**Kick-off: crane-hung grapple saw**

Tree contractors who take down dangerous trees with a mobile crane still send a climber up to sling and cut each piece. They want a grapple saw that hangs from the crane, holds a section, cuts it below the grip and carries it down, worked by radio from the ground. It carries its own petrol-hydraulic power pack, because the crane offers only its hook.

We expect to sell 25 a year. Cost to build should stay under 75,000 euro.

What it must do:
- Cut stems up to 610 mm thick, each within 8 s. Hold wood down to 150 mm.
- Carry 2,500 kg of timber. Pieces of 610 mm wood up to 1,200 kg must also be laid flat.
- Cut square through stems that lean up to 15 degrees to either side.
- Weigh no more than 2,600 kg, since every kilogram comes off the crane's chart.
- While it hangs at rest, keep the crane's pin at least 4.5 m above the grip and the stem's middle at least 1.4 m out from the crane's line, so that limbs don't foul the rope. It may never reach more than 7 m below that pin.
- Keep hold of the timber if the engine stops or a hose bursts, and still be able to set it down.
- Pack smaller for the road, by one person with no power.

The crane's link is 34 mm thick with a 45 mm eye. Work is outdoors, from -10 to 35 °C, in rain, bark and sawdust, with a cut every few minutes all day. The emergency stop is to reach performance level d of EN ISO 13849-1.

We weld, machine, cut and form plate, and paint in house. Our regular suppliers cover castings, forgings, plastics, rubber, heat treatment, plating, electronics and hydraulics.

The designer's answer:

**What a stem does to the machine**

Green wood weighs about 990 kg/m³, so 2,500 kg of 610 mm stem is 8.6 m long. If I grip it 0.38 m above the cut, its centre lies 3.9 m above the grip. Leaning 15°, it twists the grip with 24.5 kN × 3.9 m × sin 15° = 25 kNm. A 1,330 kg piece, 4.6 m long, gives the same 25 kNm lying flat. I rate the grip at 25 kNm: full payload near upright, about half of it at any lean.

**Keeping wood away from the rope, and hanging level**

The rope clearance asks for a long, cranked boom. I use two links: an upper boom of 1,785 mm between pins, and a lower one with its elbow 2,155 mm above the tilt pin. The grip then hangs 5.05 m below the crane's pin, and the middle of a 610 mm stem stands 1.56 m in front of it.

Something must balance the head. With the power pack up by the hook, the empty machine would hang about 10° out of plumb by my mass estimates. On an arm behind the lower boom, 1.4 m behind the crane's line, the pack is the counterweight and the lean falls to about a degree. The pack hangs on two crossed pins, so engine and tanks stay upright as the boom bends. A similar crossed link under the rotator lets the boom find its own plumb line. Neither needs a drive.

For the road the arm folds about an upright hinge and is pinned every 45°. A fold cylinder would add hoses and cost for a job done twice a day.

**The axes**

A bought 10 t rotator carries 4.8 t. Its 2.7 kNm turns roughly 8,000 kg·m² of machine and stem up to 30°/s in under 2 s.

The elbow has a 100 mm cylinder, 196 kN at 250 bar. Its lever is 408 mm in the hanging pose, which gives 80 kNm. At 50° of bend the lever is 256 mm and the torque 50 kNm, against my estimate of 47 for full payload. At 70° only 33 kNm is left. A bigger cylinder costs mass along the whole boom, so for now a stroke sensor lets the controller lock out the saw beyond 50° and allow further bending only under light load.

The tilt must hold a stem leaning 15° outward: 24.5 kN × 0.84 m + 25 kNm = 46 kNm, plus about 2 for the head. A 125 mm cylinder gives 61 kNm with the jaws level. With the head fully back its lever is 110 mm and it lifts only 34 kNm. The counterbalance valve on the piston's side is therefore set to 400 bar, which holds 54, and the barrel is ordered for that pressure.

For roll I weigh a worm-driven slewing ring against a cylinder on a crank. The ring turns endlessly, but the brief needs 15° each way. A 90 mm cylinder on a 255 mm crank gives 28 kNm and 55° of travel, costs far less, and twists the hoses less too. A relief valve limits its push to 175 bar, so that it pushes as hard as it pulls.

The roll spindle is 140 mm with an 80 mm bore for the hoses to the head. At its root it carries 24.5 kN × 0.87 m + 25 kNm = 46 kNm, or 192 MPa before the head's weight and the fillet's notch. That asks for quenched and tempered 42CrMo4, still to be checked for fatigue. A 180 mm head and a ground 12 mm fillet keep the flange weld away from the journal's root.

**Grip and cut**

Each jaw has two tines of 25 mm wear plate. The left pair passes inside the right pair, so they close on 135 mm. Two 80 mm cylinders drive them and a timing link keeps them in step. A check valve locks the closing line, and a 0.75 l accumulator behind it follows the wood as bark yields. Pressure sensors stop moves that overload the grip and lock out the saw when it is slack.

The sprocket stands 545 mm from the stem's middle. The near bark is 240 mm away and the far bark 850; the chain at the bar's nose reaches about 870 even with the bar drawn in. Everything that swings beside the kerf stays within 215 mm of the axis. The saw motor takes about 66 l/min at 200 bar, 22 kW, and this sizes the engine: a 28 kW air-cooled V-twin. A power-limited piston pump feeds saw and cylinders alike.

**Plate, pins and bought parts**

At 25 a year and 75,000 euro, no casting pattern or die pays. Booms, wrist and frame are mostly laser-cut S355 plate, bent where that saves a weld. The lower boom's tube is a shallow channel with two separate sides, because a deeper channel would strike the press brake's ram. Bosses and most hubs are turned from hollow bar, welded in, then bored or honed in line, since welding draws them.

Joint pins are 42CrMo4, induction-hardened, ground and zinc-plated, most with a flag and one screw. Bushes are mostly greased bronze. At the tilt, the roll's 35 kNm peak crosses two bushes 132 mm apart: 265 kN, or 74 MPa on 60 × 60 mm before any weight is added. Those are hardened steel. Cylinders, rotator, engine, pump, valves and most electronics are bought.

**Fire, water and hoses in the pack**

A firewall parts petrol, battery and controls from engine and exhaust. The petrol tank is filled and vented outside, drawn from the top, and stands in a tray that drains overboard. The 20 mm deck is also the oil tank's lid, so its fixing holes are tapped only 16 mm deep and stay blind. The tank's openings in the deck stand on 20 mm necks, clear of rainwater, and notches in the walls drain it. An 8 kW cooler takes a third of the pump's 24 kW as heat.

Pressure, return, load sense, drain and one cable run through the side arm and hang in a free loop under its hinge. The valve bank sits in the lower boom with all ports and coils toward one cover. From there hoses pass the end of the tilt pin and go through the spindle.

The stop has two channels. Each drops a relay, and either relay dumps the oil and stops the engine, while valves flanged to the cylinders hold the load. If the engine fails, an electric pump can still move the cylinders and open the jaws.

**Building and servicing**

Each link is welded, bored, painted and bushed on its own. The pack is built up from its tank and deck, and its roof and muffler go on last. The grapple gets cylinders, jaws and saw, then its spindle goes into the wrist. Valve bank, side arm, head, tilt cylinder, upper boom and rotator follow on the lower boom, and the pack is hung last. In service, three doors open the pack, nipples grease most joints, and the bar comes off with two screws.

**Check against the brief**

- 610 mm stem: met for a round stem held in the middle, with about 20 mm of reach to spare. Crooked ones are to be tested.
- 8 s cut: to be tested. At the full 15°/s feed, 74° takes 5 s.
- 150 mm wood: met, the jaws close on 135 mm.
- 2,500 kg: missed beyond 15° of lean or 50° of elbow bend, and held but not lifted with the head fully back. The buyer has to be asked whether that will do; if not, grip, roll, elbow and tilt need bigger cylinders, and the spindle a new sum. Within those limits it isn't shown: the grip has no margin at 15°, and the elbow's 50 kNm against 47 rests on estimated masses, so the grip needs a sum from its clamping force and the elbow one from weighed parts. Cut free in the hanging pose it would lean over 15° and overload the grip: the common centre lies 2,500 × 1.56 / 4,770 = 0.82 m forward and at most 3.0 m down. The controller therefore locks the saw until the crane's pin stands over that centre, worked out for the stem's lean and the weight that the operator sets. It reads one angle sensor on the lower boom and one on the grapple; the elbow's stroke gives the upper boom's lean.
- 1,200 kg laid flat: not shown. In 610 mm wood it loads the grip with 20 of its 25 kNm, but that rating has yet to be worked out from the jaws' clamping force. Where the grip really slips is to be tested.
- 15° side lean: met in travel, the roll goes 20° one way and 35° the other, and still has about 27 kNm at 15°. A full load takes 25; whether the rest covers the saw's offset weight and the bushes' friction is to be worked out.
- 2,600 kg: met at a design mass of 2,270 kg, to be confirmed on the scale.
- Rope clearance: the height is met at rest, 5.05 m. A 610 mm stem stands 1.56 m out, but thin ones miss the 1.4 m, as they lie on the same pads: at 150 mm it is 1.56 − 0.23 = 1.33 m. A degree of lean shifts the stem by 0.09 m. The head must therefore sit about 0.16 m further forward, with the balance worked out anew. For the cut the crane's pin moves in over the common centre, to 1.56 − 0.82 = 0.74 m from the middle of an upright full load; how close a long one and its limbs come to the rope must be tested.
- 7 m reach: met, under 6.4 m with everything stretched out.
- Holding on, and setting down with a dead engine: to be tested. With a burst supply hose the crane can still lower the timber, but neither pump reaches the jaws. The saw and grip valve therefore has a shut-off valve at its inlet and a coupling behind it, for a hand pump with 2 l of oil that travels with the machine. To open the jaws fully on the ground takes 2 × 34.4 cm² × 24 cm = 1.65 l, about 140 strokes of 12 cm³. If the jaws' own opening hose bursts, they stay shut until it is mended: missed. The cylinders' opening ports need their own shut-off valve and hand-pump coupling, which aren't in the model yet.
- Packing by hand: missed, except with the pack set down or slung. Unpinned on the hanging machine, the arm would run away. A hand-cranked, self-locking worm gear must be added at the hinge before release, to hold it whenever the pin is out. Its torque at the steepest lean and its seat on the hinge have to be worked out, and the model doesn't have it yet.
- Crane's link: met, a 44 mm sleeve fits its eye, with 36 mm between the spacers.
- All-day work in rain and sawdust, from -10 to 35 °C: to be tested, and only with refuelling, since the tank holds 16 l.
- Performance level d: to be assessed.
- 75,000 euro: not costed. Welded plate, the roll cylinder, free hangers and the hand-folded arm serve it.

The hardest-worked plate is the front trunnion plate of the roll cylinder. At 25 mm, like the rear one, I estimate 310 MPa at the cylinder's peak, close to S355's yield. It is therefore 40 mm thick, hollowed to 30 mm where the tilt cylinder's pin comes out beside it, which leaves 310 × 25/30 = 258 MPa for about 3.5 kg more. The hollow's notch and offset, and fatigue, must be added to that sum before release. It gets strain gauges on the first machine.

design.py (build123d, millimetres) builds the pieces and their assembly, and ends with product, the parts list, where each made piece names the folder of its shop programs. Part 1 of 6:

FILE: design.py
"""Crane-hung grapple saw with its own petrol-hydraulic power pack."""

import math
from functools import cache

from build123d import *


# ---------------------------------------------------------------- fits and pin joints
PLAY = 0.06  # running clearance, off the pin
PRESS, CLOSE_IN = 0.09, 0.08  # interference of a bush in its seat, and how far its bore closes when it is pressed in
WELD_GAP = 0.4  # a cut hole is so much larger than the tube that is welded in it
LEAD_IN = 1  # chamfer on turned ends and bores
FLANGE = 3  # a bush's flange, which is its thrust washer
END_PLAY = 1  # between a flange or an eye and its lug
BUSH = {40: (48, 62, 37), 50: (60, 76, 50), 60: (70, 86, 60), 100: (110, 130, 34), 140: (156, 186, 80)}  # bore: seat, flange, length
BOSS = {40: 66, 50: 76, 60: 86}  # pin: diameter of the boss in its plate
RAM_BOSS, COLLAR = {**BOSS, 50: 70}, 5  # bosses that have a collar, and how far it stands out all round
FLAG_T = 8
FLAG = {40: (32, 30, 62), 50: (42, 38, 70), 60: (42, 38, 70)}  # pin: neck, flag's radius, reach to its screw
FLAG_SCREW = 10
CIRCLIP = {20: (1.2, 19, 1.3, 4, 2.6), 35: (1.5, 33, 1.6, 5.6, 3.9), 40: (1.75, 37.5, 1.85, 6, 4.4), 50: (2, 47, 2.15, 6.9, 5.1), 100: (3, 96.5, 3.15, 9.6, 9)}  # DIN 471: ring, groove, slot, lug, width
CLIP_PLAY, PIN_FLOAT = 0.5, 1.5  # end play on turned lengths, and across welded lugs
WELD_NUT_HOLE = 10.5
NIPPLE = 6  # DIN 71412 A, M6
LINER = (40, 44, 25)  # wrapped bush: bore, seat, length
LINER_CRUSH = 0.04  # interference of a bought bush
GASKET, GASKET_SET = 2, 1.7  # as cut, and as screwed down
TRIM, TRIM_R = (2.5, 7, 2), 20  # rubber lining of an opening for hoses: wall, lap, flange, and the corners
CLEAR = {4: 4.5, 5: 5.5, 6: 6.6, 8: 9, 10: 11, 12: 13.5, 16: 17.5}  # clearance holes
PITCH = {3: 0.5, 4: 0.7, 5: 0.8, 6: 1, 8: 1.25, 10: 1.5, 12: 1.75, 16: 2}

# ---------------------------------------------------------------- rotator, adapter and cross links
TOP_PIN, TOP_SPAN, EAR_GAP = 35, 188, 96
SPACER, TOP_SLEEVE = (66, 30), 44
ROTATOR_H = 355  # pin to flange face
ROTATOR_FLANGE, ROTATOR_PCD, ROTATOR_PILOT = (240, 17), 200, 70
ADAPTER_H, ADAPTER_T, ADAPTER_BEND = 158, 12, 20
ADAPTER_HALF, ADAPTER_TIP, ADAPTER_GAP, ADAPTER_CHEEK_T, ADAPTER_SHOULDER = 135, 50, 240, 20, (115, 92)
CROSS, CROSS_LONG, CROSS_T, CROSS_R = 145, 164, 80, 42  # between the bores, along the long bore, thickness, end radius
CROSS_NIPPLE = 210  # degrees round the short bore

# ---------------------------------------------------------------- upper boom: across and along, from the elbow pin
UPPER_LEN, UPPER_LEAN = 1785, 5.3
UPPER_GAP, UPPER_T, UPPER_WEB_T, DOUBLER_T = 166, 12, 8, 10
ROD_PIN = (-13, 902)
UPPER_FRONT = [(-60, 70), (-20, 287), (32, 730), (52, 960), (-80, 1600)]
UPPER_BACK = [(110, 70), (219, 907), (86, 1580)]
UPPER_RIB_AT = 810
SADDLE_AT, SADDLE_H, SADDLE_LEG = (-92, 1610), 128, 50
REST, REST_AT, REST_SCREWS, REST_REBATE = (45, 190), (-68, 40), 22, (6, 24)
WEB_NOTCH, WEB_NOTCH_X = (52, 45), 38  # in the front web's top edge
ELBOW_HUB = (90, 192)

# ---------------------------------------------------------------- lower boom: backward and up, from the tilt pin
ELBOW_PIN, BARREL_PIN, TILT_BASE = (410, 2155), (15, 2290), (180, 995)
TUBE, TUBE_T, TUBE_BEND, TUBE_FOOT, TUBE_TOP = 200, 8, 12, 55, 2180
CAP_OPENING, CAP_OPENING_Y = (120, 60), -45  # rain that comes in runs through the diaphragms and out at the foot
TUBE_SEAM = -35  # behind the fins; a deeper channel would strike the brake's ram
REAR_WALL = [(30, 130), (30, 430), (96, 900), (96, TUBE_TOP)]  # it steps in to clear the tilt cylinder
DIAPHRAGMS = (1000, 1570, 1900)
FIN_T, CHEEK_T, FOOT_R = 10, 15, 85
LUG_SPAN = TUBE + 2 * (FIN_T + CHEEK_T)
FIN_KNEE, FIN_BACK = (339, 1150), (410, 1535)
BACK_TOP, BACK_T = 1935, 10
COVER_T, COVER_BAR, COVER_SCREWS = 8, (20, 370, 15), (180, 330)
COVER_NOTCH = (110, 96)  # in its top edge, for the hoses from the side arm
BANK, BANK_AT, BANK_SCREWS, BANK_RAIL = (150, 330, 70), (0, -15, -215), (126, 304), (40, 15)  # from the cover's middle
BANK_PITCH, BANK_FIRST, BANK_PORTS, COIL_X = 42, -61, 20, 56  # its sections, from the top
NOSE = [(-100, 2216), (-147, 2190), (-150, 2108), (-122, 2062), (-122, 2005), (-103.5, 1968)]
HINGE_Y, HINGE_T, HINGE_R, INDEX_R, INDEX_STEP, LOCK_PIN, LOCK_TUBE = 490, 20, 180, 140, 45, 25, 44
LOCK_HEAD, LOCK_HANDLE, HANDLE_Z, LOCK_TAIL = (36, 50), (12, 110), 38, 22
LINCH_AT, LINCH_OUT = 8, 180  # the linch pin, DIN 11023, lies so far under the lower hinge plate, and its lanyard lets it so far out
LINCH_PIN_D = 6  # pin diameter
LINCH_PIN_L = 42  # length under the head
LINCH_PIN_HEAD = 10.5  # head diameter
LINCH_PIN_TALL = 9  # head height
LINCH_PIN_RING = 48  # ring, outside diameter
LINCH_PIN_WIRE = 3.4  # ring wire

# ---------------------------------------------------------------- side arm: backward and up, from the hinge axis at its underside
ARM_Z, ARM_H, ARM_GAP, ARM_T, ARM_LUG_T = 1592, 280, 130, 10, 10
ARM_W = ARM_GAP + 2 * ARM_T
ARM_HUB = (90, ARM_H + 2 * ARM_LUG_T)
ARM_ROOT = 70
ARM_OUTER = [(1260, ARM_H), (1414, 210), (1560, -59), (1538, -400)]
ARM_INNER = [(480, 0), (1242, 45), (1381, -186), (1388, -400)]
HANGER_PIN = (1485, -472)
HANGER_BOSS_OUT = 14
NAME_PLATE, NAME_AT, NAME_SCREWS = (850, 220, 3), (711, 155), (400, 180)
BUFFER_AT = 425
ARM_TAB, ARM_TABS = 90, (655, 1075)  # the outer web's tabs, which locate it in the sides
ARM_OPENING, ARM_EXIT = (190, 100), 700  # the hoses from the pack come in by the outer web and leave by the inner one, so far from the hinge
HINGE_LEVELS = (ARM_Z - ARM_LUG_T - FLANGE - END_PLAY - HINGE_T, ARM_Z + ARM_H + ARM_LUG_T + FLANGE + END_PLAY)

# ---------------------------------------------------------------- power pack, from the lower hanger pin
PACK_LEAN = 1.5
PACK_HALF, RIM_Z, WALL_H, WALL_T, WALL_BEND, WALL_FLANGE = 432, -155, 811, 5, 6, 50
DECK_Z, DECK_T, DECK_TAP = RIM_Z - WALL_H, 20, 16  # the deck is the oil tank's lid, so its tapped holes are blind
TUB_H, TUB_T, TUB_HALF, TUB_SLOPE = 207, 10, 329, 65
DRAIN, DRAIN_UP = 16, 22  # M16 x 1.5, low in the rear slope
CLEANOUT, CLEANOUT_UP, CLEANOUT_RIM, CLEANOUT_T, CLEANOUT_PITCH, TANK_COVER_T = (580, 90), 125, 30, 15, 100, 6  # it opens all three bays
BAFFLE_X, BAFFLE_T = (-110, 200), 4
SCUPPER, SCUPPER_X, REAR_SCUPPER, REAR_SCUPPER_PITCH = (18, 24), 411, (60, 20), 370  # they drain the deck
RIM_T, RIM_IN, RIM_SCREW_AT, RIM_PITCH = 8, 372, 400, 180
CROWN, CROWN_Z, CROWN_T, ROOF_T, EAVE = 110, -75, 10, 4, 385
LUG_HALF, LUG_T, RIB_T = 90, 15, 10
LUG_IN = CROSS_LONG / 2 + FLANGE + END_PLAY
LOOP_X, LOOP_W, LOOP_T, LOOP_TOP, LOOP_HALF = -325, 70, 8, 40, (148, 178)
ROOF_OPENING, ROOF_OPENING_AT = (110, 90), (28, -80)  # for the hoses, from the rear panel's top edge
FRONT_DOOR, FRONT_DOOR_Z, SIDE_DOOR, SIDE_DOOR_Z, DOOR_GAP = (664, 656), -420, (686, 602), -397, 2
VENT_W, VENT_PITCH, VENT_FIRST, VENTS = 15, 40, 48, 7
LATCH_X, LATCH_PLATE, LATCH_D = -262, (110, 76), 22
HINGE_PITCH, KNUCKLE = 480, 12
STOP, STOP_LAP, DOOR_SCREWS = (44, 520, 6), 26, 320
GRILLE_PITCH, OUTLET, OUTLET_AT = 25, (250, 280, 21), (-70, -475)  # slot, pitch of the columns, rows; hot air leaves by the rear wall
INTAKE, INTAKE_AT = (320, 12), (-120, -130)  # slot and rows in the left door
DUCT_X, DUCT_Y, DUCT_TOP, DUCT_T, DUCT_SEAL = -337, (-60, 300), -520, 3, (230, 190, 10)  # from that door to the engine's fan
DOOR_NOTCH, DOOR_NOTCH_X = (20, 4), -100
STRIP, STRIP_Z, STRIP_SEAM, STRIP_SCREWS = (800, 62, 3), -775, -130, (-280, -155, 50, 220, 375)
HOOK_X, HOOK_Z = -33, -785
MUFFLER_AT, MUFFLER, MUFFLER_FEET = (-88, 532, -115), (150, 380), ((-140, -100), (170, -100))
SHIELD, SHIELD_T, SHIELD_HOLE, SHIELD_PITCH, SHIELD_SCREWS = (92, 400), 2, 22, 50, 300
EXHAUST, EXHAUST_WAY, EXHAUST_PIPE, EXHAUST_END = (10, -320), 70, (45, 2, 90), 500  # through the rear wall; tube, wall and bend
EXHAUST_FLANGE, EXHAUST_SCREWS, EXHAUST_GASKET, BELLOWS, SOCKET_L = (60, 100, 8), [(0, -38), (0, 38)], 1.5, (60, 110, 20), 40  # the bellows' size, length and cuff
STOP_BUTTON, MASTER_SWITCH = (310, -230), (310, -350)  # on the rear wall
FUEL_NECK, FUEL_NECK_D, FUEL_NECK_DIP, AERIAL = (255, -53), 56, 20, (170, -50)  # on the left wall
FIREWALL_Y, FIREWALL_T, COOLER_FAN = -125, 3, (270, 196)  # petrol, battery and controls lie before it, engine and exhaust behind
CABLE_WAY, CABLE_WAYS = (90, 60), {"left": (-345, -450), "top": (240, -215), "low": (60, -730)}
LARGE_WAY, SMALL_WAY = 45, 28  # a hose's crimped end passes, 35 or 20 over its nut, and a split grommet then closes the hole
BULKHEADS = {"return": (185, -600, LARGE_WAY), "cooler": (295, -660, LARGE_WAY), "backup": (283, -745, SMALL_WAY), "backup suction": (228, -745, SMALL_WAY), "petrol": (20, -236, SMALL_WAY)}
ENGINE_AT, ENGINE_FEET = (20, 130, DECK_Z + 165), [(x, y) for x in (-240, -35) for y in (-205, 205)]
BELL_FEET = [(45, -105), (45, 105)]  # with these, the six buffers centre on the weight of engine and pump
START_RELAY_AT, START_RELAY_SCREWS = (-305, -55, 190), [(-24, 0), (24, 0)]  # on the engine's shroud
BELL_L, BELL_PCD, PUMP_BOLTS, PUMP_PILOT = 125, 196.85, 146, 101.6  # SAE J609 engine face; SAE B pump flange
SHELF_Y, SHELF_W, SHELF_HALF, SHELF_Z, SHELF_T, SHELF_FOOT = -255, 250, 335, -520, 6, 42
SHELF_OPENING, SHELF_OPENING_AT = (60, 44), (-200, 90)
FUEL_TANK, FUEL_AT, FUEL_SCREWS, FUEL_OUTLET, TANK_PAD = (320, 230, 255), (130, 0), (344, 180), (-110, 60), (24, 24, 10)
TRAY, TRAY_T, TRAY_DRAIN, TRAY_SPIGOT = (380, 246, 50), 3, (167, -45), (12, 1.5, 40)  # a rim round the tank, drained at its low end
BATTERY, BATTERY_AT, STRAP = (230, 130, 190), (160, -316), (40, 3, 32)
BATTERY_STOP, BATTERY_POSTS = (160, 20, 15), [(x, 42, BATTERY[2] + 18) for x in (-85, 85)]
FOOT_T = 6
ON_DECK = {  # place, and the screws from there
    "cooler": ((-158, -191), [(x, y) for x in (-160, 160) for y in (-30, 30)]),
    "backup": ((170, -190), [(-140, 0), (140, 0)]),
}
ON_TANK = {"manifold": (300, -20), "suction": (150, -20), "filter": (290, 275), "filler": (150, 310)}  # each on a neck
NECK, NECK_BORE, NECK_SCREWS = (110, 140, 20), 84, (84, 116)
ON_SHELF = {
    "controller": ((-190, -70), [(-112, 0), (112, 0)]),
    "receiver": ((-280, 40), [(0, -48), (0, 48)]),
}
RELAY_AT, RELAY_SCREWS = (-180, -300), [(-122, 0), (122, 0)]  # on the firewall, glands down
RELAY_BOX, BOARD, BOARD_SCREWS, BOARD_Y, BOARD_Z = (214, 160, 52), (190, 90, 1.6), (180, 80), 27, 14
GLANDS, GLAND_PITCH, GLAND_L = 8, 24, 25  # M16
TERMINALS = {"supply": -72, "fan": -36, "engine": -12, "controller": 12, "signals": 36, "fuel": 60, "stop": 84}  # each faces its gland, the supply two
TERMINAL_Y, TERMINAL_ENTRY, POLE_PITCH = -27, (5.3, 5.5), 5.08  # a wire enters so far before the pins, and so high

# ---------------------------------------------------------------- wrist: backward and up, from the tilt pin
TILT_HUB = (100, 192)
LEVER_PIN = (205, -190)
ROLL_Z = -460
WRIST_GAP, WRIST_T, WRIST_TAIL, WRIST_BACK_Z = 150, 15, 510, -115
HOUSING, HOUSING_WALL, HOUSING_FROM, HOUSING_TO = 355.6, 12.5, -170, 285
WRIST_SEAT = ROLL_Z + math.sqrt((HOUSING / 2) ** 2 - (WRIST_GAP / 2) ** 2)
GREASE_Y, GREASE_ANGLE, GREASE_HOLE = 25, 42, 25
SLEEVE, SLEEVE_FROM, DISC_T = 190, -100, 20
CHAMBER, WEEP = (SLEEVE_FROM + 10 + DISC_T, HOUSING_TO - 10 - DISC_T), 16  # between the discs, with a drain at each
YOKE_Y, YOKE_T, YOKE_R = 100, 25, 215
GUSSET_Y, GUSSET_T = -70, 12
WRIST_WEB = ((-58, -60), (-128, -279))
SPINDLE, SPINDLE_BORE, SPINDLE_COLLAR, THRUST = 140, 80, 200, 8
SPINDLE_FLANGE, SPINDLE_PCD, SPINDLE_FACE, PILOT_L, ROOT_FACE = (290, 50), 250, -175, 10, 4
SPINDLE_HEAD, SPINDLE_FILLET, WELD_BEVEL = 180, 12, 40  # the head keeps the flange's weld away from the journal's root
DOWEL, DOWEL_WALL = (20, 80), 4  # ISO 8752
SPLINE_MODULE, SPLINE_TEETH, SPLINE_ANGLE, SPLINE_PLAY, HOB_RELIEF = 2.5, 54, 25, 0.1, (128, 22)
ROLL_Y, CRANK, CRANK_T, CRANK_HUB = 345, 255, 40, 115
CRANK_HOLES = (80, 150)  # for the milling fixture and the puller, under the end cap
END_CAP, END_SCREWS = (194, 15), (74, 74)
TRUNNION_Z, TRUNNION_GAP, TRUNNION_T, TRUNNION_H, CAP_W, CAP_SCREWS = -125, 152, 25, 160, 45, 88
TRUNNION_FOOT, TRUNNION_KNEE = (170, 45), (195, 205, 160)  # from the roll axis: the plate sweeps down onto the housing's flank
FRONT_TRUNNION_T, TRUNNION_GROOVE = 40, (50, 10)  # the groove's height and depth, past the end of the lever pin
TENON, TIE, TIE_TOP = (12, 120), (80, 70), -135  # the tenon keys each cap against the cylinder's push
TENON_PLAY, HORN_GAP = 0.05, 0.5  # the cap seats on the tenon's face, not with its horns
ROLL_VALVE, ROLL_VALVE_AT, ROLL_VALVE_SCREWS = (45, 130, 46), (-18, 0, 72), [(x, y) for x in (-12, 12) for y in (-28, 50)]  # on a pad of its cylinder, from the trunnions
ROLL_VALVE_SINK = 9  # its screws' heads are sunk, to clear the boom's foot at full tilt
FORK_W = 90

# ---------------------------------------------------------------- grapple, from the roll axis between the jaw pins
GRAPPLE_Y, JAW_X = -527, 367
FRAME_GAP, FRAME_T, FRAME_FRONT, FRAME_BACK, FRAME_BACK_T, FRAME_HALF = 490, 20, -135, 212, 25, 245
FACE_Y, FACE_W = -113, 300
DRUM_R, DRUM_T, DRUM_GAP, DRUM_DISC_T = 240, 8, 24, 40
DRUM_L = SPINDLE_FACE - GRAPPLE_Y - DRUM_DISC_T - FRAME_BACK
PAD, PAD_Z, PAD_RIDGE, PAD_SCREWS = (265, 116, 45), 165, 50, 220
PAD_TEETH, PAD_PITCH, PAD_SLOT, PAD_GROOVE, PAD_SINK = 6, 30, (10, 10), 5, (20, 15)  # the groove gives the teeth edges across the grain
JAW_HUB = (100, FRAME_GAP - 2 * (FLANGE + END_PLAY))
TINE_T, LEFT_TINES, RIGHT_TINES = 25, 346, 406  # clear gaps: the left pair passes inside the right pair
TINE = [(250, -110, 400), (505, 35, 340), (585, 300, 380), (545, 510, 9), (512, 480, 12), (505, 295, 300), (370, 105, 190), (150, 115, 150)]  # outward, forward, radius
BRACE, BRACE_AT = 45, (135, -32)
JAW_SKEW = 2.5  # the left jaw leads the right one by twice this
WEB_ANGLE, WEB_T, WEB_REACH = 12, 15, (228, 260)
POST_AT, POST = (263, -5), (45, 48)
LEVER, LEVER_T, LEVER_R, LEVER_RING = 140, 20, 42, 72
RAM_ANGLES, LINK_ANGLES, LINK_Z = (214.5, 211.5), (49, 188), -123  # levers of the open jaws; the right jaw swings 3 degrees further, so both cylinders end together
LINK_BUSH, LINK_SHANK, LINK_NIPPLE = (40, 50, 40), 40, 15  # bore, seat, length; the link's width; degrees round each eye
RAM_Z, ANCHOR, ANCHOR_FLAG = (105, -25), (190, 132), 150  # each jaw's cylinder is anchored on the other jaw's side
JAW_SWING, JAW_NIPPLE_Z = 115, 25  # the tines then shut on 135 mm
JAW_HEAD, JAW_NECK = (90, 10), (42, 5)
GRIP_STORE, GRIP_STORE_AT, GRIP_STORE_Z, GRIP_STORE_SCREWS, GRIP_STORE_TAP = (124, 130), (88, 60), 66, (70, 160), 16  # the grip's accumulator, behind the frame's face
GRIP_SENSOR = (95, 0, 56)  # its plug, on a jaw cylinder's holding valve

# ---------------------------------------------------------------- saw, from the sprocket's axis on top of the base
SAW_AT = (-375, -68, -490)
BASE_T = 12
BASE_EDGE = ((185, -36), (950, 28))
RIB_X, SAW_RIB_T, SAW_RIB_H, MOUNT_T, SAW_BACK = (285, 590), 15, 175, 15, 275
SAW_BOLTS = [(x, y) for x in (335, 545) for y in (25, 200)]
SAW_SPACER = (65, -FRAME_GAP / 2 - FRAME_T - SAW_AT[2] - SAW_RIB_H - MOUNT_T)
SHOT_GUARD, SHOT_H, GUARD_T = [(-162, -80), (-162, 155), (-100, 215), (190, 215)], 154, 6
GUARD_FOOT, GUARD_FEET = (36, 36, 15), [(-141, -62), (-60, 194), (150, 194)]
MOTOR_GUARD, MOTOR_GUARD_H = [(-136, 150), (-136, -39), (92, -114), (305, 95)], 150
GUARD_TAB, GUARD_TABS = (30, 140), (45, 255)  # so far along the motor guard's last side
SAW_POST, SAW_POST_H, POST_FOOT, SHIM = (100, 72), 100, (112, 6), (120, 1)
POST_FLANGE, POST_SCREWS = (148, 15), (56, 120)  # under the base
SWING_HUB, SWING_H, SWING_NIPPLE = (200, 186), 78, 270
HOLDER_T, HOLDER_PCD, HOLDER_ANGLES, HOLDER_REACH = 15, 166, (60, 120, 180, 240, 300), 215  # the bark of a 610 mm trunk lies 240 from the axis
BAR_Z, BAR_T, BAR_R, NOSE_X, TENSION_PIN = 107, 6, 40, 830, 151
BAR_CLAMP, BAR_SCREWS, TENSIONER_SCREWS = (96, 76, 15), [TENSION_PIN + x for x in (-26, 26)], [(TENSION_PIN + x, y) for x in (-30, 30) for y in (-52, 52)]
CARRIAGE, TENSION_STROKE, TENSIONER_H = (76, 72), 16, 32
CATCHER, CATCHER_ANGLE = (40, 25), 180  # behind the sprocket
CHAIN_OIL = (140, 28)  # through the carriage and the pad into the bar's groove
FEED_LEVER, FEED_ANGLE, FEED_Z, FEED_T, FEED_BASE = 160, 135, 50, 15, (545, 113)
MOTOR_BOLTS, MOTOR_FLANGE_T = 125, 18
HEAD_VALVE, HEAD_VALVE_AT, HEAD_VALVE_SCREWS = (150, 120, 140), (740, 165), [(-50, 0), (50, 0)]
ANGLE_SENSOR, SENSOR_SCREWS, BOOM_SENSOR_AT, HEAD_SENSOR_AT = (36, 36, 24), [(-25, 0), (25, 0)], (45, 78), (660, 243)  # on the lower boom's cap, and on the saw's base
OILER, OILER_AT, OILER_SCREWS = (150, 80, 80), (440, 232), [(-45, 0), (45, 0)]
ACCUMULATOR, ACCUMULATOR_AT, ACCUMULATOR_Z, ACCUMULATOR_SCREWS = (70, 130), (695, 84), 62, [(-25, 0), (25, 0)]
HEAD_OPENING, HEAD_HOSES = (90, 50), (65, 155)  # in the frame's floor
HOSE_GUARD_X, HOSE_GUARD_Y, HOSE_GUARD_H, HOSE_GUARD_T, HOSE_GUARD_LIP = (315, 810), (60, 246), 72, 4, 28  # a channel under the base
BASE_WAY, BASE_WAYS = 24, {"accumulator": ACCUMULATOR_AT, "valve": (690, 134), "home switch": (775, 228)}  # holes for a hose's nut or a plug
SENSOR_REACH = 32  # the home switch ends 4 mm under the feed lever's pin

# ---------------------------------------------------------------- cylinders
ELBOW_RAM = dict(bore=100, rod=56, tube=115, stroke=525, closed=748, pin=50, eye=90, wide=60, neck=48, base=24, piston=48, gland=50)
TILT_RAM = dict(bore=125, rod=63, tube=142, stroke=485, closed=780, pin=60, eye=110, wide=80, neck=60, base=30, piston=55, gland=60, valve=130)
TILT_HOLD = 400  # bar, at which the counterbalance valve on its piston's side opens
JAW_RAM = dict(bore=80, rod=45, tube=92, stroke=240, closed=441, pin=40, eye=72, wide=60, foot=93, neck=45, base=20, piston=42, gland=46, valve=145)
FEED_RAM = dict(bore=40, rod=25, tube=50, stroke=232, closed=428, pin=20, eye=40, wide=40, neck=54, base=14, piston=28, gland=36, slot=FEED_T + 2)
ROLL_RAM = dict(bore=90, rod=50, tube=112, stroke=255, closed=238, top=215, base=18, piston=36, gland=45)

UP = (Align.CENTER, Align.CENTER, Align.MIN)
DOWN = (Align.CENTER, Align.CENTER, Align.MAX)
X, Y, Z = Vector(1, 0, 0), Vector(0, 1, 0), Vector(0, 0, 1)


# ================================================================ sketch helpers
def polar(radius, angle):
    return radius * math.cos(math.radians(angle)), radius * math.sin(math.radians(angle))


def grid(dx, dy):
    return [(x, y) for x in (-dx / 2, dx / 2) for y in (-dy / 2, dy / 2)]


def row(pitch, count):
    return [(k - (count - 1) / 2) * pitch for k in range(count)]


def ear(x, y, radius):
    """An arc of an outline about the centre x, y."""
    return x, y, 0, radius


def chain(items, closed):
    """Lines and arcs through corners (x, y), rounded corners (x, y, radius) and ears."""
    items = [(*item, 0, 0)[:4] for item in items]
    lines = []
    for a, b in zip(items, items[1:] + items[:closed]):
        span = Vector(b[0] - a[0], b[1] - a[1])
        way = span.normalized().rotate(Axis.Z, -math.degrees(math.asin((b[3] - a[3]) / span.length)))
        out = Vector(way.Y, -way.X)
        lines.append([Vector(a[:2]) + out * a[3], Vector(b[:2]) + out * b[3], way])
    arcs = [None] * len(lines)
    for k in range(not closed, len(lines)):
        x, y, corner, radius = items[k]
        before, after = lines[k - 1], lines[k]
        if corner:
            cut = corner * math.tan(math.radians(before[2].get_angle(after[2])) / 2)
            before[1], after[0] = Vector(x, y) - before[2] * cut, Vector(x, y) + after[2] * cut
        if corner or radius:
            arcs[k] = Edge.make_tangent_arc(before[1], before[2], after[0])
    return [edge for arc, line in zip(arcs, lines) for edge in (arc, Edge.make_line(line[0], line[1])) if edge]


def outline(*items):
    """A face whose outline runs anticlockwise through corners and ears."""
    return Face(Wire(chain(items, True)))


def band(points, thick, bend):
    """The section of a bent sheet, from its centre line and inside bend radius."""
    points = [Vector(p) for p in points]
    ways = [(b - a).normalized() for a, b in zip(points, points[1:])]
    sides = []
    for side in (1, -1):
        corners = []
        for point, a, b in zip(points, ways[:1] + ways, ways + ways[-1:]):
            at = point + Vector(a.Y + b.Y, -a.X - b.X) * (side * thick / 2 / (1 + a.dot(b)))
            corners.append((at.X, at.Y, 0 if a is b else bend + thick * (a.cross(b).Z * side > 0)))
        sides += corners[::side]
    return outline(*sides)


def inset(points, by):
    """A line of points, moved to its left."""
    ways = [(Vector(b) - Vector(a)).normalized() for a, b in zip(points, points[1:])]
    moved = [Vector(p) + Vector(-a.Y - b.Y, a.X + b.X) * (by / (1 + a.dot(b))) for p, a, b in zip(points, ways[:1] + ways, ways + ways[-1:])]
    return [(p.X, p.Y) for p in moved]


def holes(d, *places):
    """Round holes in the open sketch."""
    with Locations(*places):
        Circle(d / 2, mode=Mode.SUBTRACT)


def drill(d, depth, at, way):
    """A round hole in the open part."""
    with Locations(Plane(origin=at, z_dir=way)):
        Cylinder(d / 2, depth, align=UP, mode=Mode.SUBTRACT)


def rod(d, length, at, way):
    """A round boss on the open part."""
    with Locations(Plane(origin=at, z_dir=way)):
        Cylinder(d / 2, length, align=UP)


def block(size, at=(0, 0, 0), radius=0, mode=Mode.ADD):
    """An upright block on the open part."""
    plan = RectangleRounded if radius else Rectangle
    with BuildSketch(Plane.XY.offset(at[2]), mode=Mode.PRIVATE) as foot:
        with Locations(at[:2]):
            plan(size[0], size[1], *[radius] * bool(radius))
    extrude(foot.sketch, size[2], mode=mode)


def turned(steps, bores=(), start=0, lead_in=LEAD_IN):
    """A turned piece along z: steps and bores as (diameter, length), with its ends chamfered."""
    def side(sizes, way):
        z, points = start, []
        for d, length in sizes:
            points += [(d / 2, z), (d / 2, z + length)]
            z += length
        (r0, z0), (r1, z1) = points[0], points[-1]
        return [(r0 - way * lead_in, z0), (r0, z0 + lead_in), *points[1:-1], (r1, z1 - lead_in), (r1 - way * lead_in, z1)]

    outside = side(steps, 1)
    inside = side(bores, -1) if bores else [(0, start), (0, outside[-1][1])]
    with BuildPart() as piece:
        with BuildSketch(Plane.XZ):
            Polygon(*outside, *inside[::-1], align=None)
        revolve(axis=Axis.Z)
    return piece.part


def strip(points, thick, bend, width):
    """A bent strip, its width along z."""
    with BuildPart() as piece:
        extrude(band(points, thick, bend), width / 2, both=True)
    return piece.part


# ================================================================ pins, bosses, bushes and hubs
def flagged_pin(d, span):
    """Its flag is welded on the neck, above z = 0."""
    return turned([(d - PLAY, span + 2), (FLAG[d][0], FLAG_T + 4)], start=-span - 2)


def headed_pin(d, span, head=None, play=PIN_FLOAT):
    """The head lies above z = 0; a circlip holds the other end."""
    _, groove, slot, _, _ = CIRCLIP[d]
    tail = d / 10 + 2
    head = head or (d + 14, 6)
    shank = [(d - PLAY, span + play - slot), (d - 0.6, slot)] if head[0] > d else [(d - PLAY, span + play)]  # a relief under a head
    return turned([(d - PLAY, tail), (groove, slot), *shank, head], start=-span - play - slot - tail)


def boss(collar, spigot, d=40):
    """The collar lies below z = 0, against its plate."""
    return turned([(RAM_BOSS[d] + 2 * COLLAR, collar), (RAM_BOSS[d], spigot)], [(d, collar + spigot)], start=-collar)


def eye_boss(gap, plate, ram):
    """One of the two that hold a cylinder's eye between plates so far apart."""
    return boss((gap - ram["wide"]) / 2 - END_PLAY, plate, ram["pin"])


def bridge(wide, reach, thick, ram, seat=None, corner=0):
    """It backs the collars of a cylinder's pin, which lies along x, against the cylinder's push; the eye swings in its notch."""
    half, eye, foot, notch = wide / 2, ram["wide"] / 2 + END_PLAY, RAM_BOSS[ram["pin"]] / 2 + COLLAR, ram["eye"] / 2 + 4 + corner
    with BuildPart() as piece:
        with BuildSketch():
            add(outline((-half, foot), (-eye, foot), (-eye, notch, corner), (eye, notch, corner), (eye, foot), (half, foot), (half, reach), (-half, reach)))
            if seat:
                holes(seat, (0, reach))
        extrude(amount=thick / 2, both=True)
    return piece.part


def bush(d, flange=FLANGE, press=PRESS, close_in=CLOSE_IN):
    seat, rim, length = BUSH[d]
    return turned([(seat + press, length), (rim, flange)], [(d + close_in, length + flange)], start=-length, lead_in=0.8)


def hub(size, d, nipple_at=0):
    """A tube with a seat for a bush in each end, and a grease hole between them."""
    (outside, length), (seat, _, deep) = size, BUSH[d]
    with BuildPart() as piece:
        add(turned([(outside, length)], [(seat, deep + 2), (d + 4, length - 2 * deep - 4), (seat, deep + 2)], start=-length / 2))
        drill(NIPPLE, outside / 2, (outside / 2, 0, nipple_at), -X)
    return piece.part


def flag(d):
    neck, radius, reach = FLAG[d]
    with BuildPart() as piece:
        with BuildSketch():
            add(outline(ear(0, 0, radius), ear(reach, 0, 17)))
            holes(neck + 0.2, (0, 0))
            holes(CLEAR[FLAG_SCREW], (reach, 0))
        extrude(amount=FLAG_T)
    return piece.part


def make_small_flag():
    return flag(40)


def make_large_flag():
    return flag(50)


def make_bush_40():
    return bush(40)


def make_bush_50():
    return bush(50)


def make_bush_60():
    """Of hardened steel: the roll's torque crosses the tilt joint on this pair, at 82 MPa."""
    return bush(60, press=LINER_CRUSH, close_in=LINER_CRUSH)


def make_swing_bush():
    return bush(100)


def make_spindle_bush():
    return bush(140, THRUST)


# ================================================================ suspension
def make_top_pin():
    return headed_pin(TOP_PIN, TOP_SPAN)


def make_top_spacer():
    return turned([SPACER], [(TOP_PIN + 0.5, SPACER[1])])


def make_top_sleeve():
    """The crane's link bears on it, between the spacers."""
    length = EAR_GAP - 2 * SPACER[1] - CLIP_PLAY
    return turned([(TOP_SLEEVE, length)], [(TOP_PIN + 0.1, length)], -length / 2, 0.8)


ADAPTER_CORNER = (ADAPTER_HALF - ADAPTER_BEND - ADAPTER_T, ADAPTER_H - ADAPTER_BEND - ADAPTER_T)
ROTATOR_BOLTS = [polar(ROTATOR_PCD / 2, 30 + 60 * k) for k in range(6)]


def make_adapter_top():
    slope, radius = 57, ADAPTER_BEND + ADAPTER_T / 2
    x = ADAPTER_CORNER[0] + radius / math.tan(math.radians(slope / 2))
    dx, dz = polar(120, slope)
    with BuildPart() as piece:
        extrude(Plane.XZ * band([(dx - x, -ADAPTER_T / 2 - dz), (-x, -ADAPTER_T / 2), (x, -ADAPTER_T / 2), (x - dx, -ADAPTER_T / 2 - dz)], ADAPTER_T, ADAPTER_BEND), ADAPTER_GAP / 2, both=True)
        drill(ROTATOR_PILOT + WELD_GAP, ADAPTER_T, (0, 0, 0), -Z)
        for x, y in ROTATOR_BOLTS:
            drill(CLEAR[16], ADAPTER_T, (x, y, 0), -Z)
    return piece.part


def make_adapter_cheek():
    (x, z), radius = ADAPTER_CORNER, ADAPTER_BEND + ADAPTER_T
    with BuildPart() as piece:
        with BuildSketch():
            step, low = ADAPTER_SHOULDER
            right = [(step, low, 8), (ADAPTER_HALF, low + 6, 5), ear(x, z, radius)]
            add(outline(ear(0, 0, ADAPTER_TIP), *right, *[(-corner[0], *corner[1:]) for corner in right[::-1]]))
            holes(BOSS[40] + WELD_GAP, (0, 0))
            holes(FLAG_SCREW, (0, FLAG[40][2]))
        extrude(amount=ADAPTER_CHEEK_T)
    return piece.part


def make_adapter_boss():
    return boss(ADAPTER_GAP / 2 - LUG_IN, ADAPTER_CHEEK_T)


def make_adapter_pin():
    return flagged_pin(40, ADAPTER_GAP + 2 * ADAPTER_CHEEK_T)


def make_cross_link():
    half, seat = CROSS_LONG / 2, BUSH[40][0]
    x, y = polar(CROSS_R, CROSS_NIPPLE)
    with BuildPart() as piece:
        with BuildSketch():
            add(outline(ear(0, -CROSS, CROSS_R), (half, -CROSS_R), (half, CROSS_R), (-half, CROSS_R), (-half, -CROSS_R)))
            holes(seat, (0, -CROSS))
        extrude(amount=CROSS_T)
        drill(seat, CROSS_LONG, (-half, 0, CROSS_T / 2), X)
        drill(NIPPLE, CROSS_T / 2, (0, 0, CROSS_T), -Z)
        drill(NIPPLE, CROSS_R, (x, y - CROSS, CROSS_T / 2), (-x, -y, 0))
    return piece.part


# ================================================================ upper boom
UPPER_SPAN = UPPER_GAP + 2 * UPPER_T


def make_upper_side():
    reach = FLAG[ELBOW_RAM["pin"]][2]
    with BuildPart() as piece:
        with BuildSketch():
            add(outline(ear(0, 0, 72), (120, 35, 30), (230, 907, 150), (96, 1590, 200), ear(0, UPPER_LEN, 47), (-56, SADDLE_AT[1] + SADDLE_H, 10), (SADDLE_AT[0], SADDLE_AT[1] + SADDLE_H), SADDLE_AT, (-66, 900, 80), (22, 730, 40), (-30, 287)))
            holes(ELBOW_HUB[0] + WELD_GAP, (0, 0))
            holes(BOSS[40] + WELD_GAP, (0, UPPER_LEN))
            holes(RAM_BOSS[ELBOW_RAM["pin"]] + WELD_GAP, ROD_PIN)
            holes(FLAG_SCREW, (ROD_PIN[0] + reach * 0.6, ROD_PIN[1] - reach * 0.8))
            holes(CLEAR[FLAG_SCREW], (0, UPPER_LEN - FLAG[40][2]))
        extrude(amount=UPPER_T)
    return piece.part


def make_upper_front_web():
    wide, deep = WEB_NOTCH
    end, way = Vector(UPPER_FRONT[-1]), (Vector(UPPER_FRONT[-1]) - Vector(UPPER_FRONT[-2])).normalized()
    with BuildPart() as piece:
        add(strip(UPPER_FRONT, UPPER_WEB_T, 20, UPPER_GAP))
        with BuildSketch(Plane(origin=end + Z * WEB_NOTCH_X, x_dir=way, z_dir=way.cross(Z))):
            SlotOverall(2 * deep, wide)
        extrude(amount=UPPER_WEB_T, both=True, mode=Mode.SUBTRACT)
    return piece.part


def make_upper_back_web():
    return strip(UPPER_BACK, UPPER_WEB_T, 20, UPPER_GAP)


def make_upper_rib():
    with BuildPart() as piece:
        with BuildSketch():
            Rectangle(UPPER_GAP, 156)
            holes(100, (0, 0))
        extrude(amount=UPPER_WEB_T)
    return piece.part


def make_rod_bridge():
    return bridge(UPPER_GAP, 128, 25, ELBOW_RAM)


def make_upper_ear():
    with BuildPart() as piece:
        with BuildSketch():
            add(outline(ear(0, 0, 45), (-58, -178, 8), (0, -95, 10), (62, -185, 8)))
            holes(BOSS[40] + WELD_GAP, (0, 0))
            holes(FLAG_SCREW, (0, -FLAG[40][2]))
        extrude(amount=DOUBLER_T)
    return piece.part


def make_saddle():
    with BuildPart() as piece:
        with BuildSketch():
            half, leg = UPPER_SPAN / 2, UPPER_SPAN / 2 - SADDLE_LEG
            add(outline((-half, 0), (-leg, 0), (-leg, 68, 30), (leg + 20, 68, 30), (leg + 20, 0), (half, 0), (half, SADDLE_H, 5), (-half, SADDLE_H, 5)))
            holes(CLEAR[8], *[(REST_AT[0], REST_AT[1] + y) for y in row(REST_SCREWS, 2)])
        extrude(amount=DOUBLER_T)
    return piece.part


def make_rest_arm():
    with BuildPart() as piece:
        Box(REST[0], REST[0], REST[1], align=UP)
        for x in row(REST[0] - REST_REBATE[0], 2):
            block((*REST_REBATE, REST[1]), (x, (REST_REBATE[1] - REST[0]) / 2, 0), mode=Mode.SUBTRACT)
        for y in row(REST_SCREWS, 2):
            drill(8, 22, (0, y, 0), Z)
    return piece.part


def make_elbow_hub():
    return hub(ELBOW_HUB, 50)


def make_top_boss():
    return boss((UPPER_GAP - CROSS_T) / 2 - FLANGE - END_PLAY, UPPER_T + DOUBLER_T)


def make_rod_boss():
    return eye_boss(UPPER_GAP, UPPER_T, ELBOW_RAM)


def make_boom_top_pin():
    return flagged_pin(40, UPPER_SPAN + 2 * DOUBLER_T)


def make_rod_pin():
    return flagged_pin(ELBOW_RAM["pin"], UPPER_SPAN)


# ================================================================ lower boom
HEAD_EARS = [(375, 2050, 120), ear(*ELBOW_PIN, 58), ear(*BARREL_PIN, 70)]
COVER_L = math.dist(FIN_KNEE, FIN_BACK)


def make_boom_channel():
    x = (TUBE - TUBE_T) / 2
    return strip([(-x, TUBE_SEAM), (-x, -x), (x, -x), (x, TUBE_SEAM)], TUBE_T, TUBE_BEND, TUBE_TOP - TUBE_FOOT)


def make_boom_side():
    with BuildPart() as piece:
        with BuildSketch():
            add(outline((TUBE_SEAM, TUBE_FOOT), (TUBE / 2, TUBE_FOOT), (TUBE / 2, TUBE_TOP), (TUBE_SEAM, TUBE_TOP)))
        extrude(amount=TUBE_T / 2, both=True)
    return piece.part


def make_boom_rear_wall():
    return strip(REAR_WALL, TUBE_T, 20, TUBE - 2 * TUBE_T)


def make_diaphragm():
    half = TUBE / 2 - TUBE_T
    with BuildPart() as piece:
        with BuildSketch():
            add(outline((-half, half), (-half, 20 - half), (20 - half, -half), (half - 20, -half), (half, 20 - half), (half, half)))
            holes(80, (0, 0))
        extrude(amount=TUBE_T)
    return piece.part


def make_boom_cap():
    with BuildPart() as piece:
        with BuildSketch():
            Rectangle(TUBE, TUBE)
            fillet(vertices().group_by(Axis.Y)[0], TUBE_BEND + TUBE_T)
            with Locations((0, CAP_OPENING_Y)):
                SlotOverall(*CAP_OPENING, mode=Mode.SUBTRACT)
            holes(6, *[(BOOM_SENSOR_AT[0] + x, BOOM_SENSOR_AT[1] + y) for x, y in SENSOR_SCREWS])
        extrude(amount=TUBE_T)
    return piece.part


def make_boom_fin():
    front = TUBE_BEND + TUBE_T - TUBE / 2
    with BuildPart() as piece:
        with BuildSketch():
            add(outline(ear(0, 0, FOOT_R - 5), (101, 385, 300), (141, 690, 300), (286, 965, 300), FIN_KNEE, FIN_BACK, (FIN_BACK[0], BACK_TOP), *HEAD_EARS, (front, 2200, 60)))
            holes(BOSS[60] + WELD_GAP, (0, 0))
            holes(BOSS[50] + WELD_GAP, ELBOW_PIN)
            holes(RAM_BOSS[ELBOW_RAM["pin"]] + WELD_GAP, BARREL_PIN)
            holes(RAM_BOSS[TILT_RAM["pin"]] + WELD_GAP, TILT_BASE)
            holes(FLAG_SCREW, (TILT_BASE[0], TILT_BASE[1] - FLAG[TILT_RAM["pin"]][2]))
            holes(24, (50, 675), (240, 1177))
            holes(12, (-16, 460))
            with Locations((116, 1985)):
                SlotOverall(150, 95, rotation=82, mode=Mode.SUBTRACT)
            with Locations((53, 1293)):
                RectangleRounded(190, 78, 14, rotation=72, mode=Mode.SUBTRACT)
            with Locations((10, 842)):
                SlotOverall(102, 42, rotation=84, mode=Mode.SUBTRACT)
        extrude(amount=FIN_T)
    return piece.part


def make_head_cheek():
    with BuildPart() as piece:
        with BuildSketch():
            add(outline(*HEAD_EARS, (-80, 2232, 40), (-153, 2202, 25), (-158, 2103, 30), (-100, 1945, 15), (-12, 1961, 20), (145, 2135, 25), (316, 1945, 20), (395, 1940, 12)))
            holes(BOSS[50] + WELD_GAP, ELBOW_PIN)
            holes(RAM_BOSS[ELBOW_RAM["pin"]] + WELD_GAP, BARREL_PIN)
            holes(FLAG_SCREW, (ELBOW_PIN[0] - FLAG[50][2], ELBOW_PIN[1]), (BARREL_PIN[0], BARREL_PIN[1] - FLAG[ELBOW_RAM["pin"]][2]))
        extrude(amount=CHEEK_T)
    return piece.part


def make_foot_plate():
    with BuildPart() as piece:
        with BuildSketch():
            add(outline(ear(0, 0, FOOT_R), (88, 330, 8), (0, 200, 8), (-80, 330, 8)))
            holes(BOSS[60] + WELD_GAP, (0, 0))
            holes(56, (4, 138))
            holes(FLAG_SCREW, (0, FLAG[60][2]))
        extrude(amount=CHEEK_T)
    return piece.part


def make_boom_nose():
    return strip(NOSE, 5, 8, TUBE + 2 * FIN_T)


def make_boom_back_plate():
    with BuildPart() as piece:
        with BuildSketch():
            Rectangle(TUBE, BACK_TOP - FIN_BACK[1], align=(Align.CENTER, Align.MIN))
        extrude(amount=BACK_T)
    return piece.part


def make_cover_bar():
    """It runs along a fin's edge, so that the bay is open from end to end."""
    with BuildPart() as piece:
        with BuildSketch():
            Rectangle(*COVER_BAR[:2])
            holes(8, *[(0, y) for y in row(COVER_SCREWS[1], 2)])
        extrude(amount=COVER_BAR[2])
    return piece.part


def make_bank_rail():
    with BuildPart() as piece:
        with BuildSketch():
            Rectangle(TUBE, BANK_RAIL[0])
            holes(10, *[(x, 0) for x in row(BANK_SCREWS[0], 2)])
        extrude(amount=BANK_RAIL[1])
    return piece.part


COVER_TOP = 3 - COVER_L / 2


def make_valve_cover():
    """A plain lid. It comes off past the hoses in its notch."""
    with BuildPart() as piece:
        with BuildSketch():
            RectangleRounded(TUBE + 2 * FIN_T, -2 * COVER_TOP, 8)
            holes(CLEAR[8], *grid(*COVER_SCREWS))
            with Locations((0, COVER_TOP)):
                RectangleRounded(COVER_NOTCH[0], 2 * COVER_NOTCH[1], TRIM_R, mode=Mode.SUBTRACT)
        extrude(amount=COVER_T)
    return piece.part


def make_hinge_plate():
    half, back = TUBE / 2 + FIN_T + 0.2, FIN_BACK[0] - HINGE_Y
    with BuildPart() as piece:
        with BuildSketch():
            add(outline(ear(0, 0, HINGE_R), (-half - 24, -150, 100), (-half - 16, -215, 6), (-half, -215), (-half, back), (half, back), (half, -215), (half + 16, -215, 6), (half + 24, -150, 100)))
            holes(BOSS[50] + WELD_GAP, (0, 0))
            holes(LOCK_PIN + 1, *[polar(INDEX_R, INDEX_STEP * k) for k in range(5)])
            holes(FLAG_SCREW, (-FLAG[50][2], 0))
        extrude(amount=HINGE_T)
    return piece.part


def make_elbow_boss():
    return turned([(BOSS[50], FIN_T + CHEEK_T)], [(50, FIN_T + CHEEK_T)])


def make_tilt_boss():
    return turned([(BOSS[60], FIN_T + CHEEK_T)], [(60, FIN_T + CHEEK_T)])


def make_plate_boss():
    return turned([(BOSS[50], HINGE_T)], [(50, HINGE_T)])


def make_barrel_boss():
    return eye_boss(TUBE, FIN_T + CHEEK_T, ELBOW_RAM)


def make_tilt_base_boss():
    return eye_boss(TUBE, FIN_T, TILT_RAM)


def make_barrel_bridge():
    return bridge(TUBE, BARREL_PIN[1] - TUBE_TOP - TUBE_T, 40, ELBOW_RAM)


def make_tilt_base_bridge():
    return bridge(TUBE, 188, 40, TILT_RAM, corner=15)


def make_elbow_pin():
    return flagged_pin(50, LUG_SPAN)


def make_barrel_pin():
    return flagged_pin(ELBOW_RAM["pin"], LUG_SPAN)


def make_tilt_base_pin():
    return flagged_pin(TILT_RAM["pin"], TUBE + 2 * FIN_T)


def make_tilt_pin():
    with BuildPart() as piece:
        add(flagged_pin(60, LUG_SPAN))
        drill(12, 28, (0, 0, -LUG_SPAN - 2), Z)
    return piece.part


def make_tilt_pin_cap():
    with BuildPart() as piece:
        with BuildSketch():
            Circle(48)
            holes(CLEAR[12], (0, 0))
        extrude(amount=6)
    return piece.part


HINGE_SPAN = HINGE_LEVELS[1] + HINGE_T - HINGE_LEVELS[0]


def make_arm_hinge_pin():
    return flagged_pin(50, HINGE_SPAN)

def make_lock_pin():
    with BuildPart() as piece:
        add(turned([(LOCK_PIN, HINGE_SPAN + LOCK_TAIL), LOCK_HEAD], start=-HINGE_SPAN - LOCK_TAIL, lead_in=2))
        drill(LOCK_HANDLE[0], LOCK_HEAD[0], (-LOCK_HEAD[0] / 2, 0, HANDLE_Z), X)
        drill(LINCH_PIN_D + 0.5, LOCK_PIN, (-LOCK_PIN / 2, 0, -HINGE_SPAN - LINCH_AT), X)
    return piece.part


# ================================================================ side arm
def make_arm_side():
    with BuildPart() as piece:
        with BuildSketch():
            add(outline((ARM_ROOT, 0), *[(*p, 20) for p in ARM_INNER[:-1]], ARM_INNER[-1], ear(*HANGER_PIN, 62), ARM_OUTER[-1], *[(*p, 28) for p in ARM_OUTER[-2::-1]], (ARM_ROOT, ARM_H), (ARM_ROOT + 35, ARM_H / 2, 350)))
            holes(BOSS[40] + WELD_GAP, HANGER_PIN)
            holes(70, (1328, 107))
            holes(100, (1394, -8))
            holes(8, *NAME_HOLES)
            with Locations(*[(y, ARM_H) for y in ARM_TABS]):
                Rectangle(ARM_TAB + WELD_GAP, 2 * ARM_T, mode=Mode.SUBTRACT)
        extrude(amount=ARM_T)
    return piece.part


NAME_HOLES = [(NAME_AT[0] + x, NAME_AT[1] + y) for x in row(NAME_SCREWS[0], 3) for y in row(NAME_SCREWS[1], 2)]
WEB_START = INDEX_R + 30


def arm_opening():
    """The middle of the opening, on the outer web's face."""
    a, b = Vector(ARM_OUTER[-2]), Vector(ARM_OUTER[-1])
    return Plane(origin=a + (b - a) * 0.6, x_dir=b - a, z_dir=Z.cross(b - a))


def make_arm_outer_web():
    with BuildPart() as piece:
        add(strip(inset([(WEB_START, ARM_H), *ARM_OUTER], -ARM_T / 2), ARM_T, 20, ARM_GAP))
        with Locations(*[(y, ARM_H - ARM_T / 2) for y in ARM_TABS]):
            Box(ARM_TAB, ARM_T, ARM_W)
        with BuildSketch(arm_opening()):
            RectangleRounded(*ARM_OPENING, TRIM_R)
        extrude(amount=2 * ARM_T, both=True, mode=Mode.SUBTRACT)
    return piece.part


def arm_exit():
    """The middle of the opening, on the inner web's face."""
    a, b = Vector(ARM_INNER[0]), Vector(ARM_INNER[1])
    return Plane(origin=a + (b - a) * ((ARM_EXIT - a.X) / (b.X - a.X)), x_dir=b - a, z_dir=(b - a).cross(Z))


def make_arm_inner_web():
    with BuildPart() as piece:
        add(strip(inset([(WEB_START, 0), *ARM_INNER[:-1], (ARM_INNER[-1][0], -360)], ARM_T / 2), ARM_T, 20, ARM_GAP))
        with BuildSketch(arm_exit()):
            RectangleRounded(*ARM_OPENING, TRIM_R)
        extrude(amount=2 * ARM_T, both=True, mode=Mode.SUBTRACT)
    return piece.part


def arm_lug(tail, hole):
    half = ARM_W / 2
    with BuildPart() as piece:
        with BuildSketch():
            add(outline(ear(0, 0, half - 5), (half, ARM_ROOT), (half, tail - 180, 100), ear(0, tail - 25, 25), (-half, tail - 180, 100), (-half, ARM_ROOT)))
            holes(ARM_HUB[0] + WELD_GAP, (0, 0))
            holes(LOCK_TUBE + WELD_GAP, (0, INDEX_R))
            holes(hole, (0, BUFFER_AT))
        extrude(amount=ARM_LUG_T)
    return piece.part


def make_arm_top_lug():
    return arm_lug(660, 20)


def make_arm_bottom_lug():
    return arm_lug(ARM_INNER[0][0] - 5, 10)


def make_arm_ear():
    with BuildPart() as piece:
        with BuildSketch():
            add(outline(ear(0, 0, 58), (56, 270, 8), (-85, 262, 8), (-85, 80, 60)))
            holes(BOSS[40] + WELD_GAP, (0, 0))
        extrude(amount=DOUBLER_T)
    return piece.part


def make_name_plate():
    with BuildPart() as piece:
        with BuildSketch():
            RectangleRounded(*NAME_PLATE[:2], 8)
            holes(CLEAR[8], *[(x - NAME_AT[0], y - NAME_AT[1]) for x, y in NAME_HOLES])
        extrude(amount=NAME_PLATE[2])
    return piece.part


def make_arm_hub():
    return hub(ARM_HUB, 50)


def make_lock_tube():
    with BuildPart() as piece:
        with BuildSketch():
            Circle(LOCK_TUBE / 2)
            holes(LOCK_PIN + 1, (0, 0))
        extrude(amount=ARM_HUB[1])
    return piece.part


def make_hanger_boss():
    return boss((ARM_GAP - CROSS_T) / 2 - FLANGE - END_PLAY, ARM_T + DOUBLER_T + HANGER_BOSS_OUT)


HANGER_SPAN = ARM_W + 2 * (DOUBLER_T + HANGER_BOSS_OUT)
ROOF_SPAN = 2 * (LUG_IN + LUG_T + HANGER_BOSS_OUT)


def make_hanger_pin():
    return headed_pin(40, HANGER_SPAN)


def make_roof_pin():
    return headed_pin(40, ROOF_SPAN)


# ================================================================ power pack: roof
RIM_TOP = RIM_Z + RIM_T
RIM_SCREWS = [(x, -RIM_SCREW_AT) for x in row(RIM_PITCH, 5)]
ROOF_SLOPE = math.degrees(math.atan2(CROWN_Z - RIM_TOP - ROOF_T, EAVE - CROWN))
ROOF_L = (CROWN_Z - RIM_TOP - ROOF_T * math.cos(math.radians(ROOF_SLOPE))) / math.sin(math.radians(ROOF_SLOPE))


def roof_z(reach):
    """The height of the roof's face so far from the middle."""
    return CROWN_Z - (reach - CROWN - ROOF_T * math.sin(math.radians(ROOF_SLOPE))) * math.tan(math.radians(ROOF_SLOPE))


def make_roof_rim():
    with BuildPart() as piece:
        with BuildSketch():
            RectangleRounded(2 * PACK_HALF - 12, 2 * PACK_HALF - 12, 8)
            RectangleRounded(2 * RIM_IN, 2 * RIM_IN, 10, mode=Mode.SUBTRACT)
            with PolarLocations(0, 4):
                holes(CLEAR[8], *RIM_SCREWS)
        extrude(amount=RIM_T)
    return piece.part


def make_roof_crown():
    with BuildPart() as piece:
        Box(2 * CROWN, 2 * CROWN, CROWN_T, align=UP)
    return piece.part


def roof_panel(slot):
    top = CROWN - RIB_T / math.sqrt(2)
    eave = top + ROOF_L * math.cos(math.radians(ROOF_SLOPE))
    with BuildPart() as piece:
        with BuildSketch():
            add(outline((-eave, -ROOF_L), (eave, -ROOF_L), (top, 0), (-top, 0)))
            if slot:
                with Locations(ROOF_OPENING_AT):
                    RectangleRounded(*ROOF_OPENING, TRIM_R, mode=Mode.SUBTRACT)
        extrude(amount=ROOF_T)
    return piece.part


def make_roof_panel():
    return roof_panel(False)


def make_roof_rear_panel():
    return roof_panel(True)


def make_roof_rib():
    root, crown, rim = LUG_HALF * math.sqrt(2) + RIB_T / 2, CROWN * math.sqrt(2), RIM_IN * math.sqrt(2) - 14
    with BuildPart() as piece:
        extrude(outline((root, CROWN_Z), (crown, CROWN_Z), (crown, CROWN_Z - 25), (rim, RIM_TOP - 14), (rim, RIM_TOP), (585, RIM_TOP), (585, RIM_TOP + 8), (root, 22)), RIB_T / 2, both=True)
    return piece.part
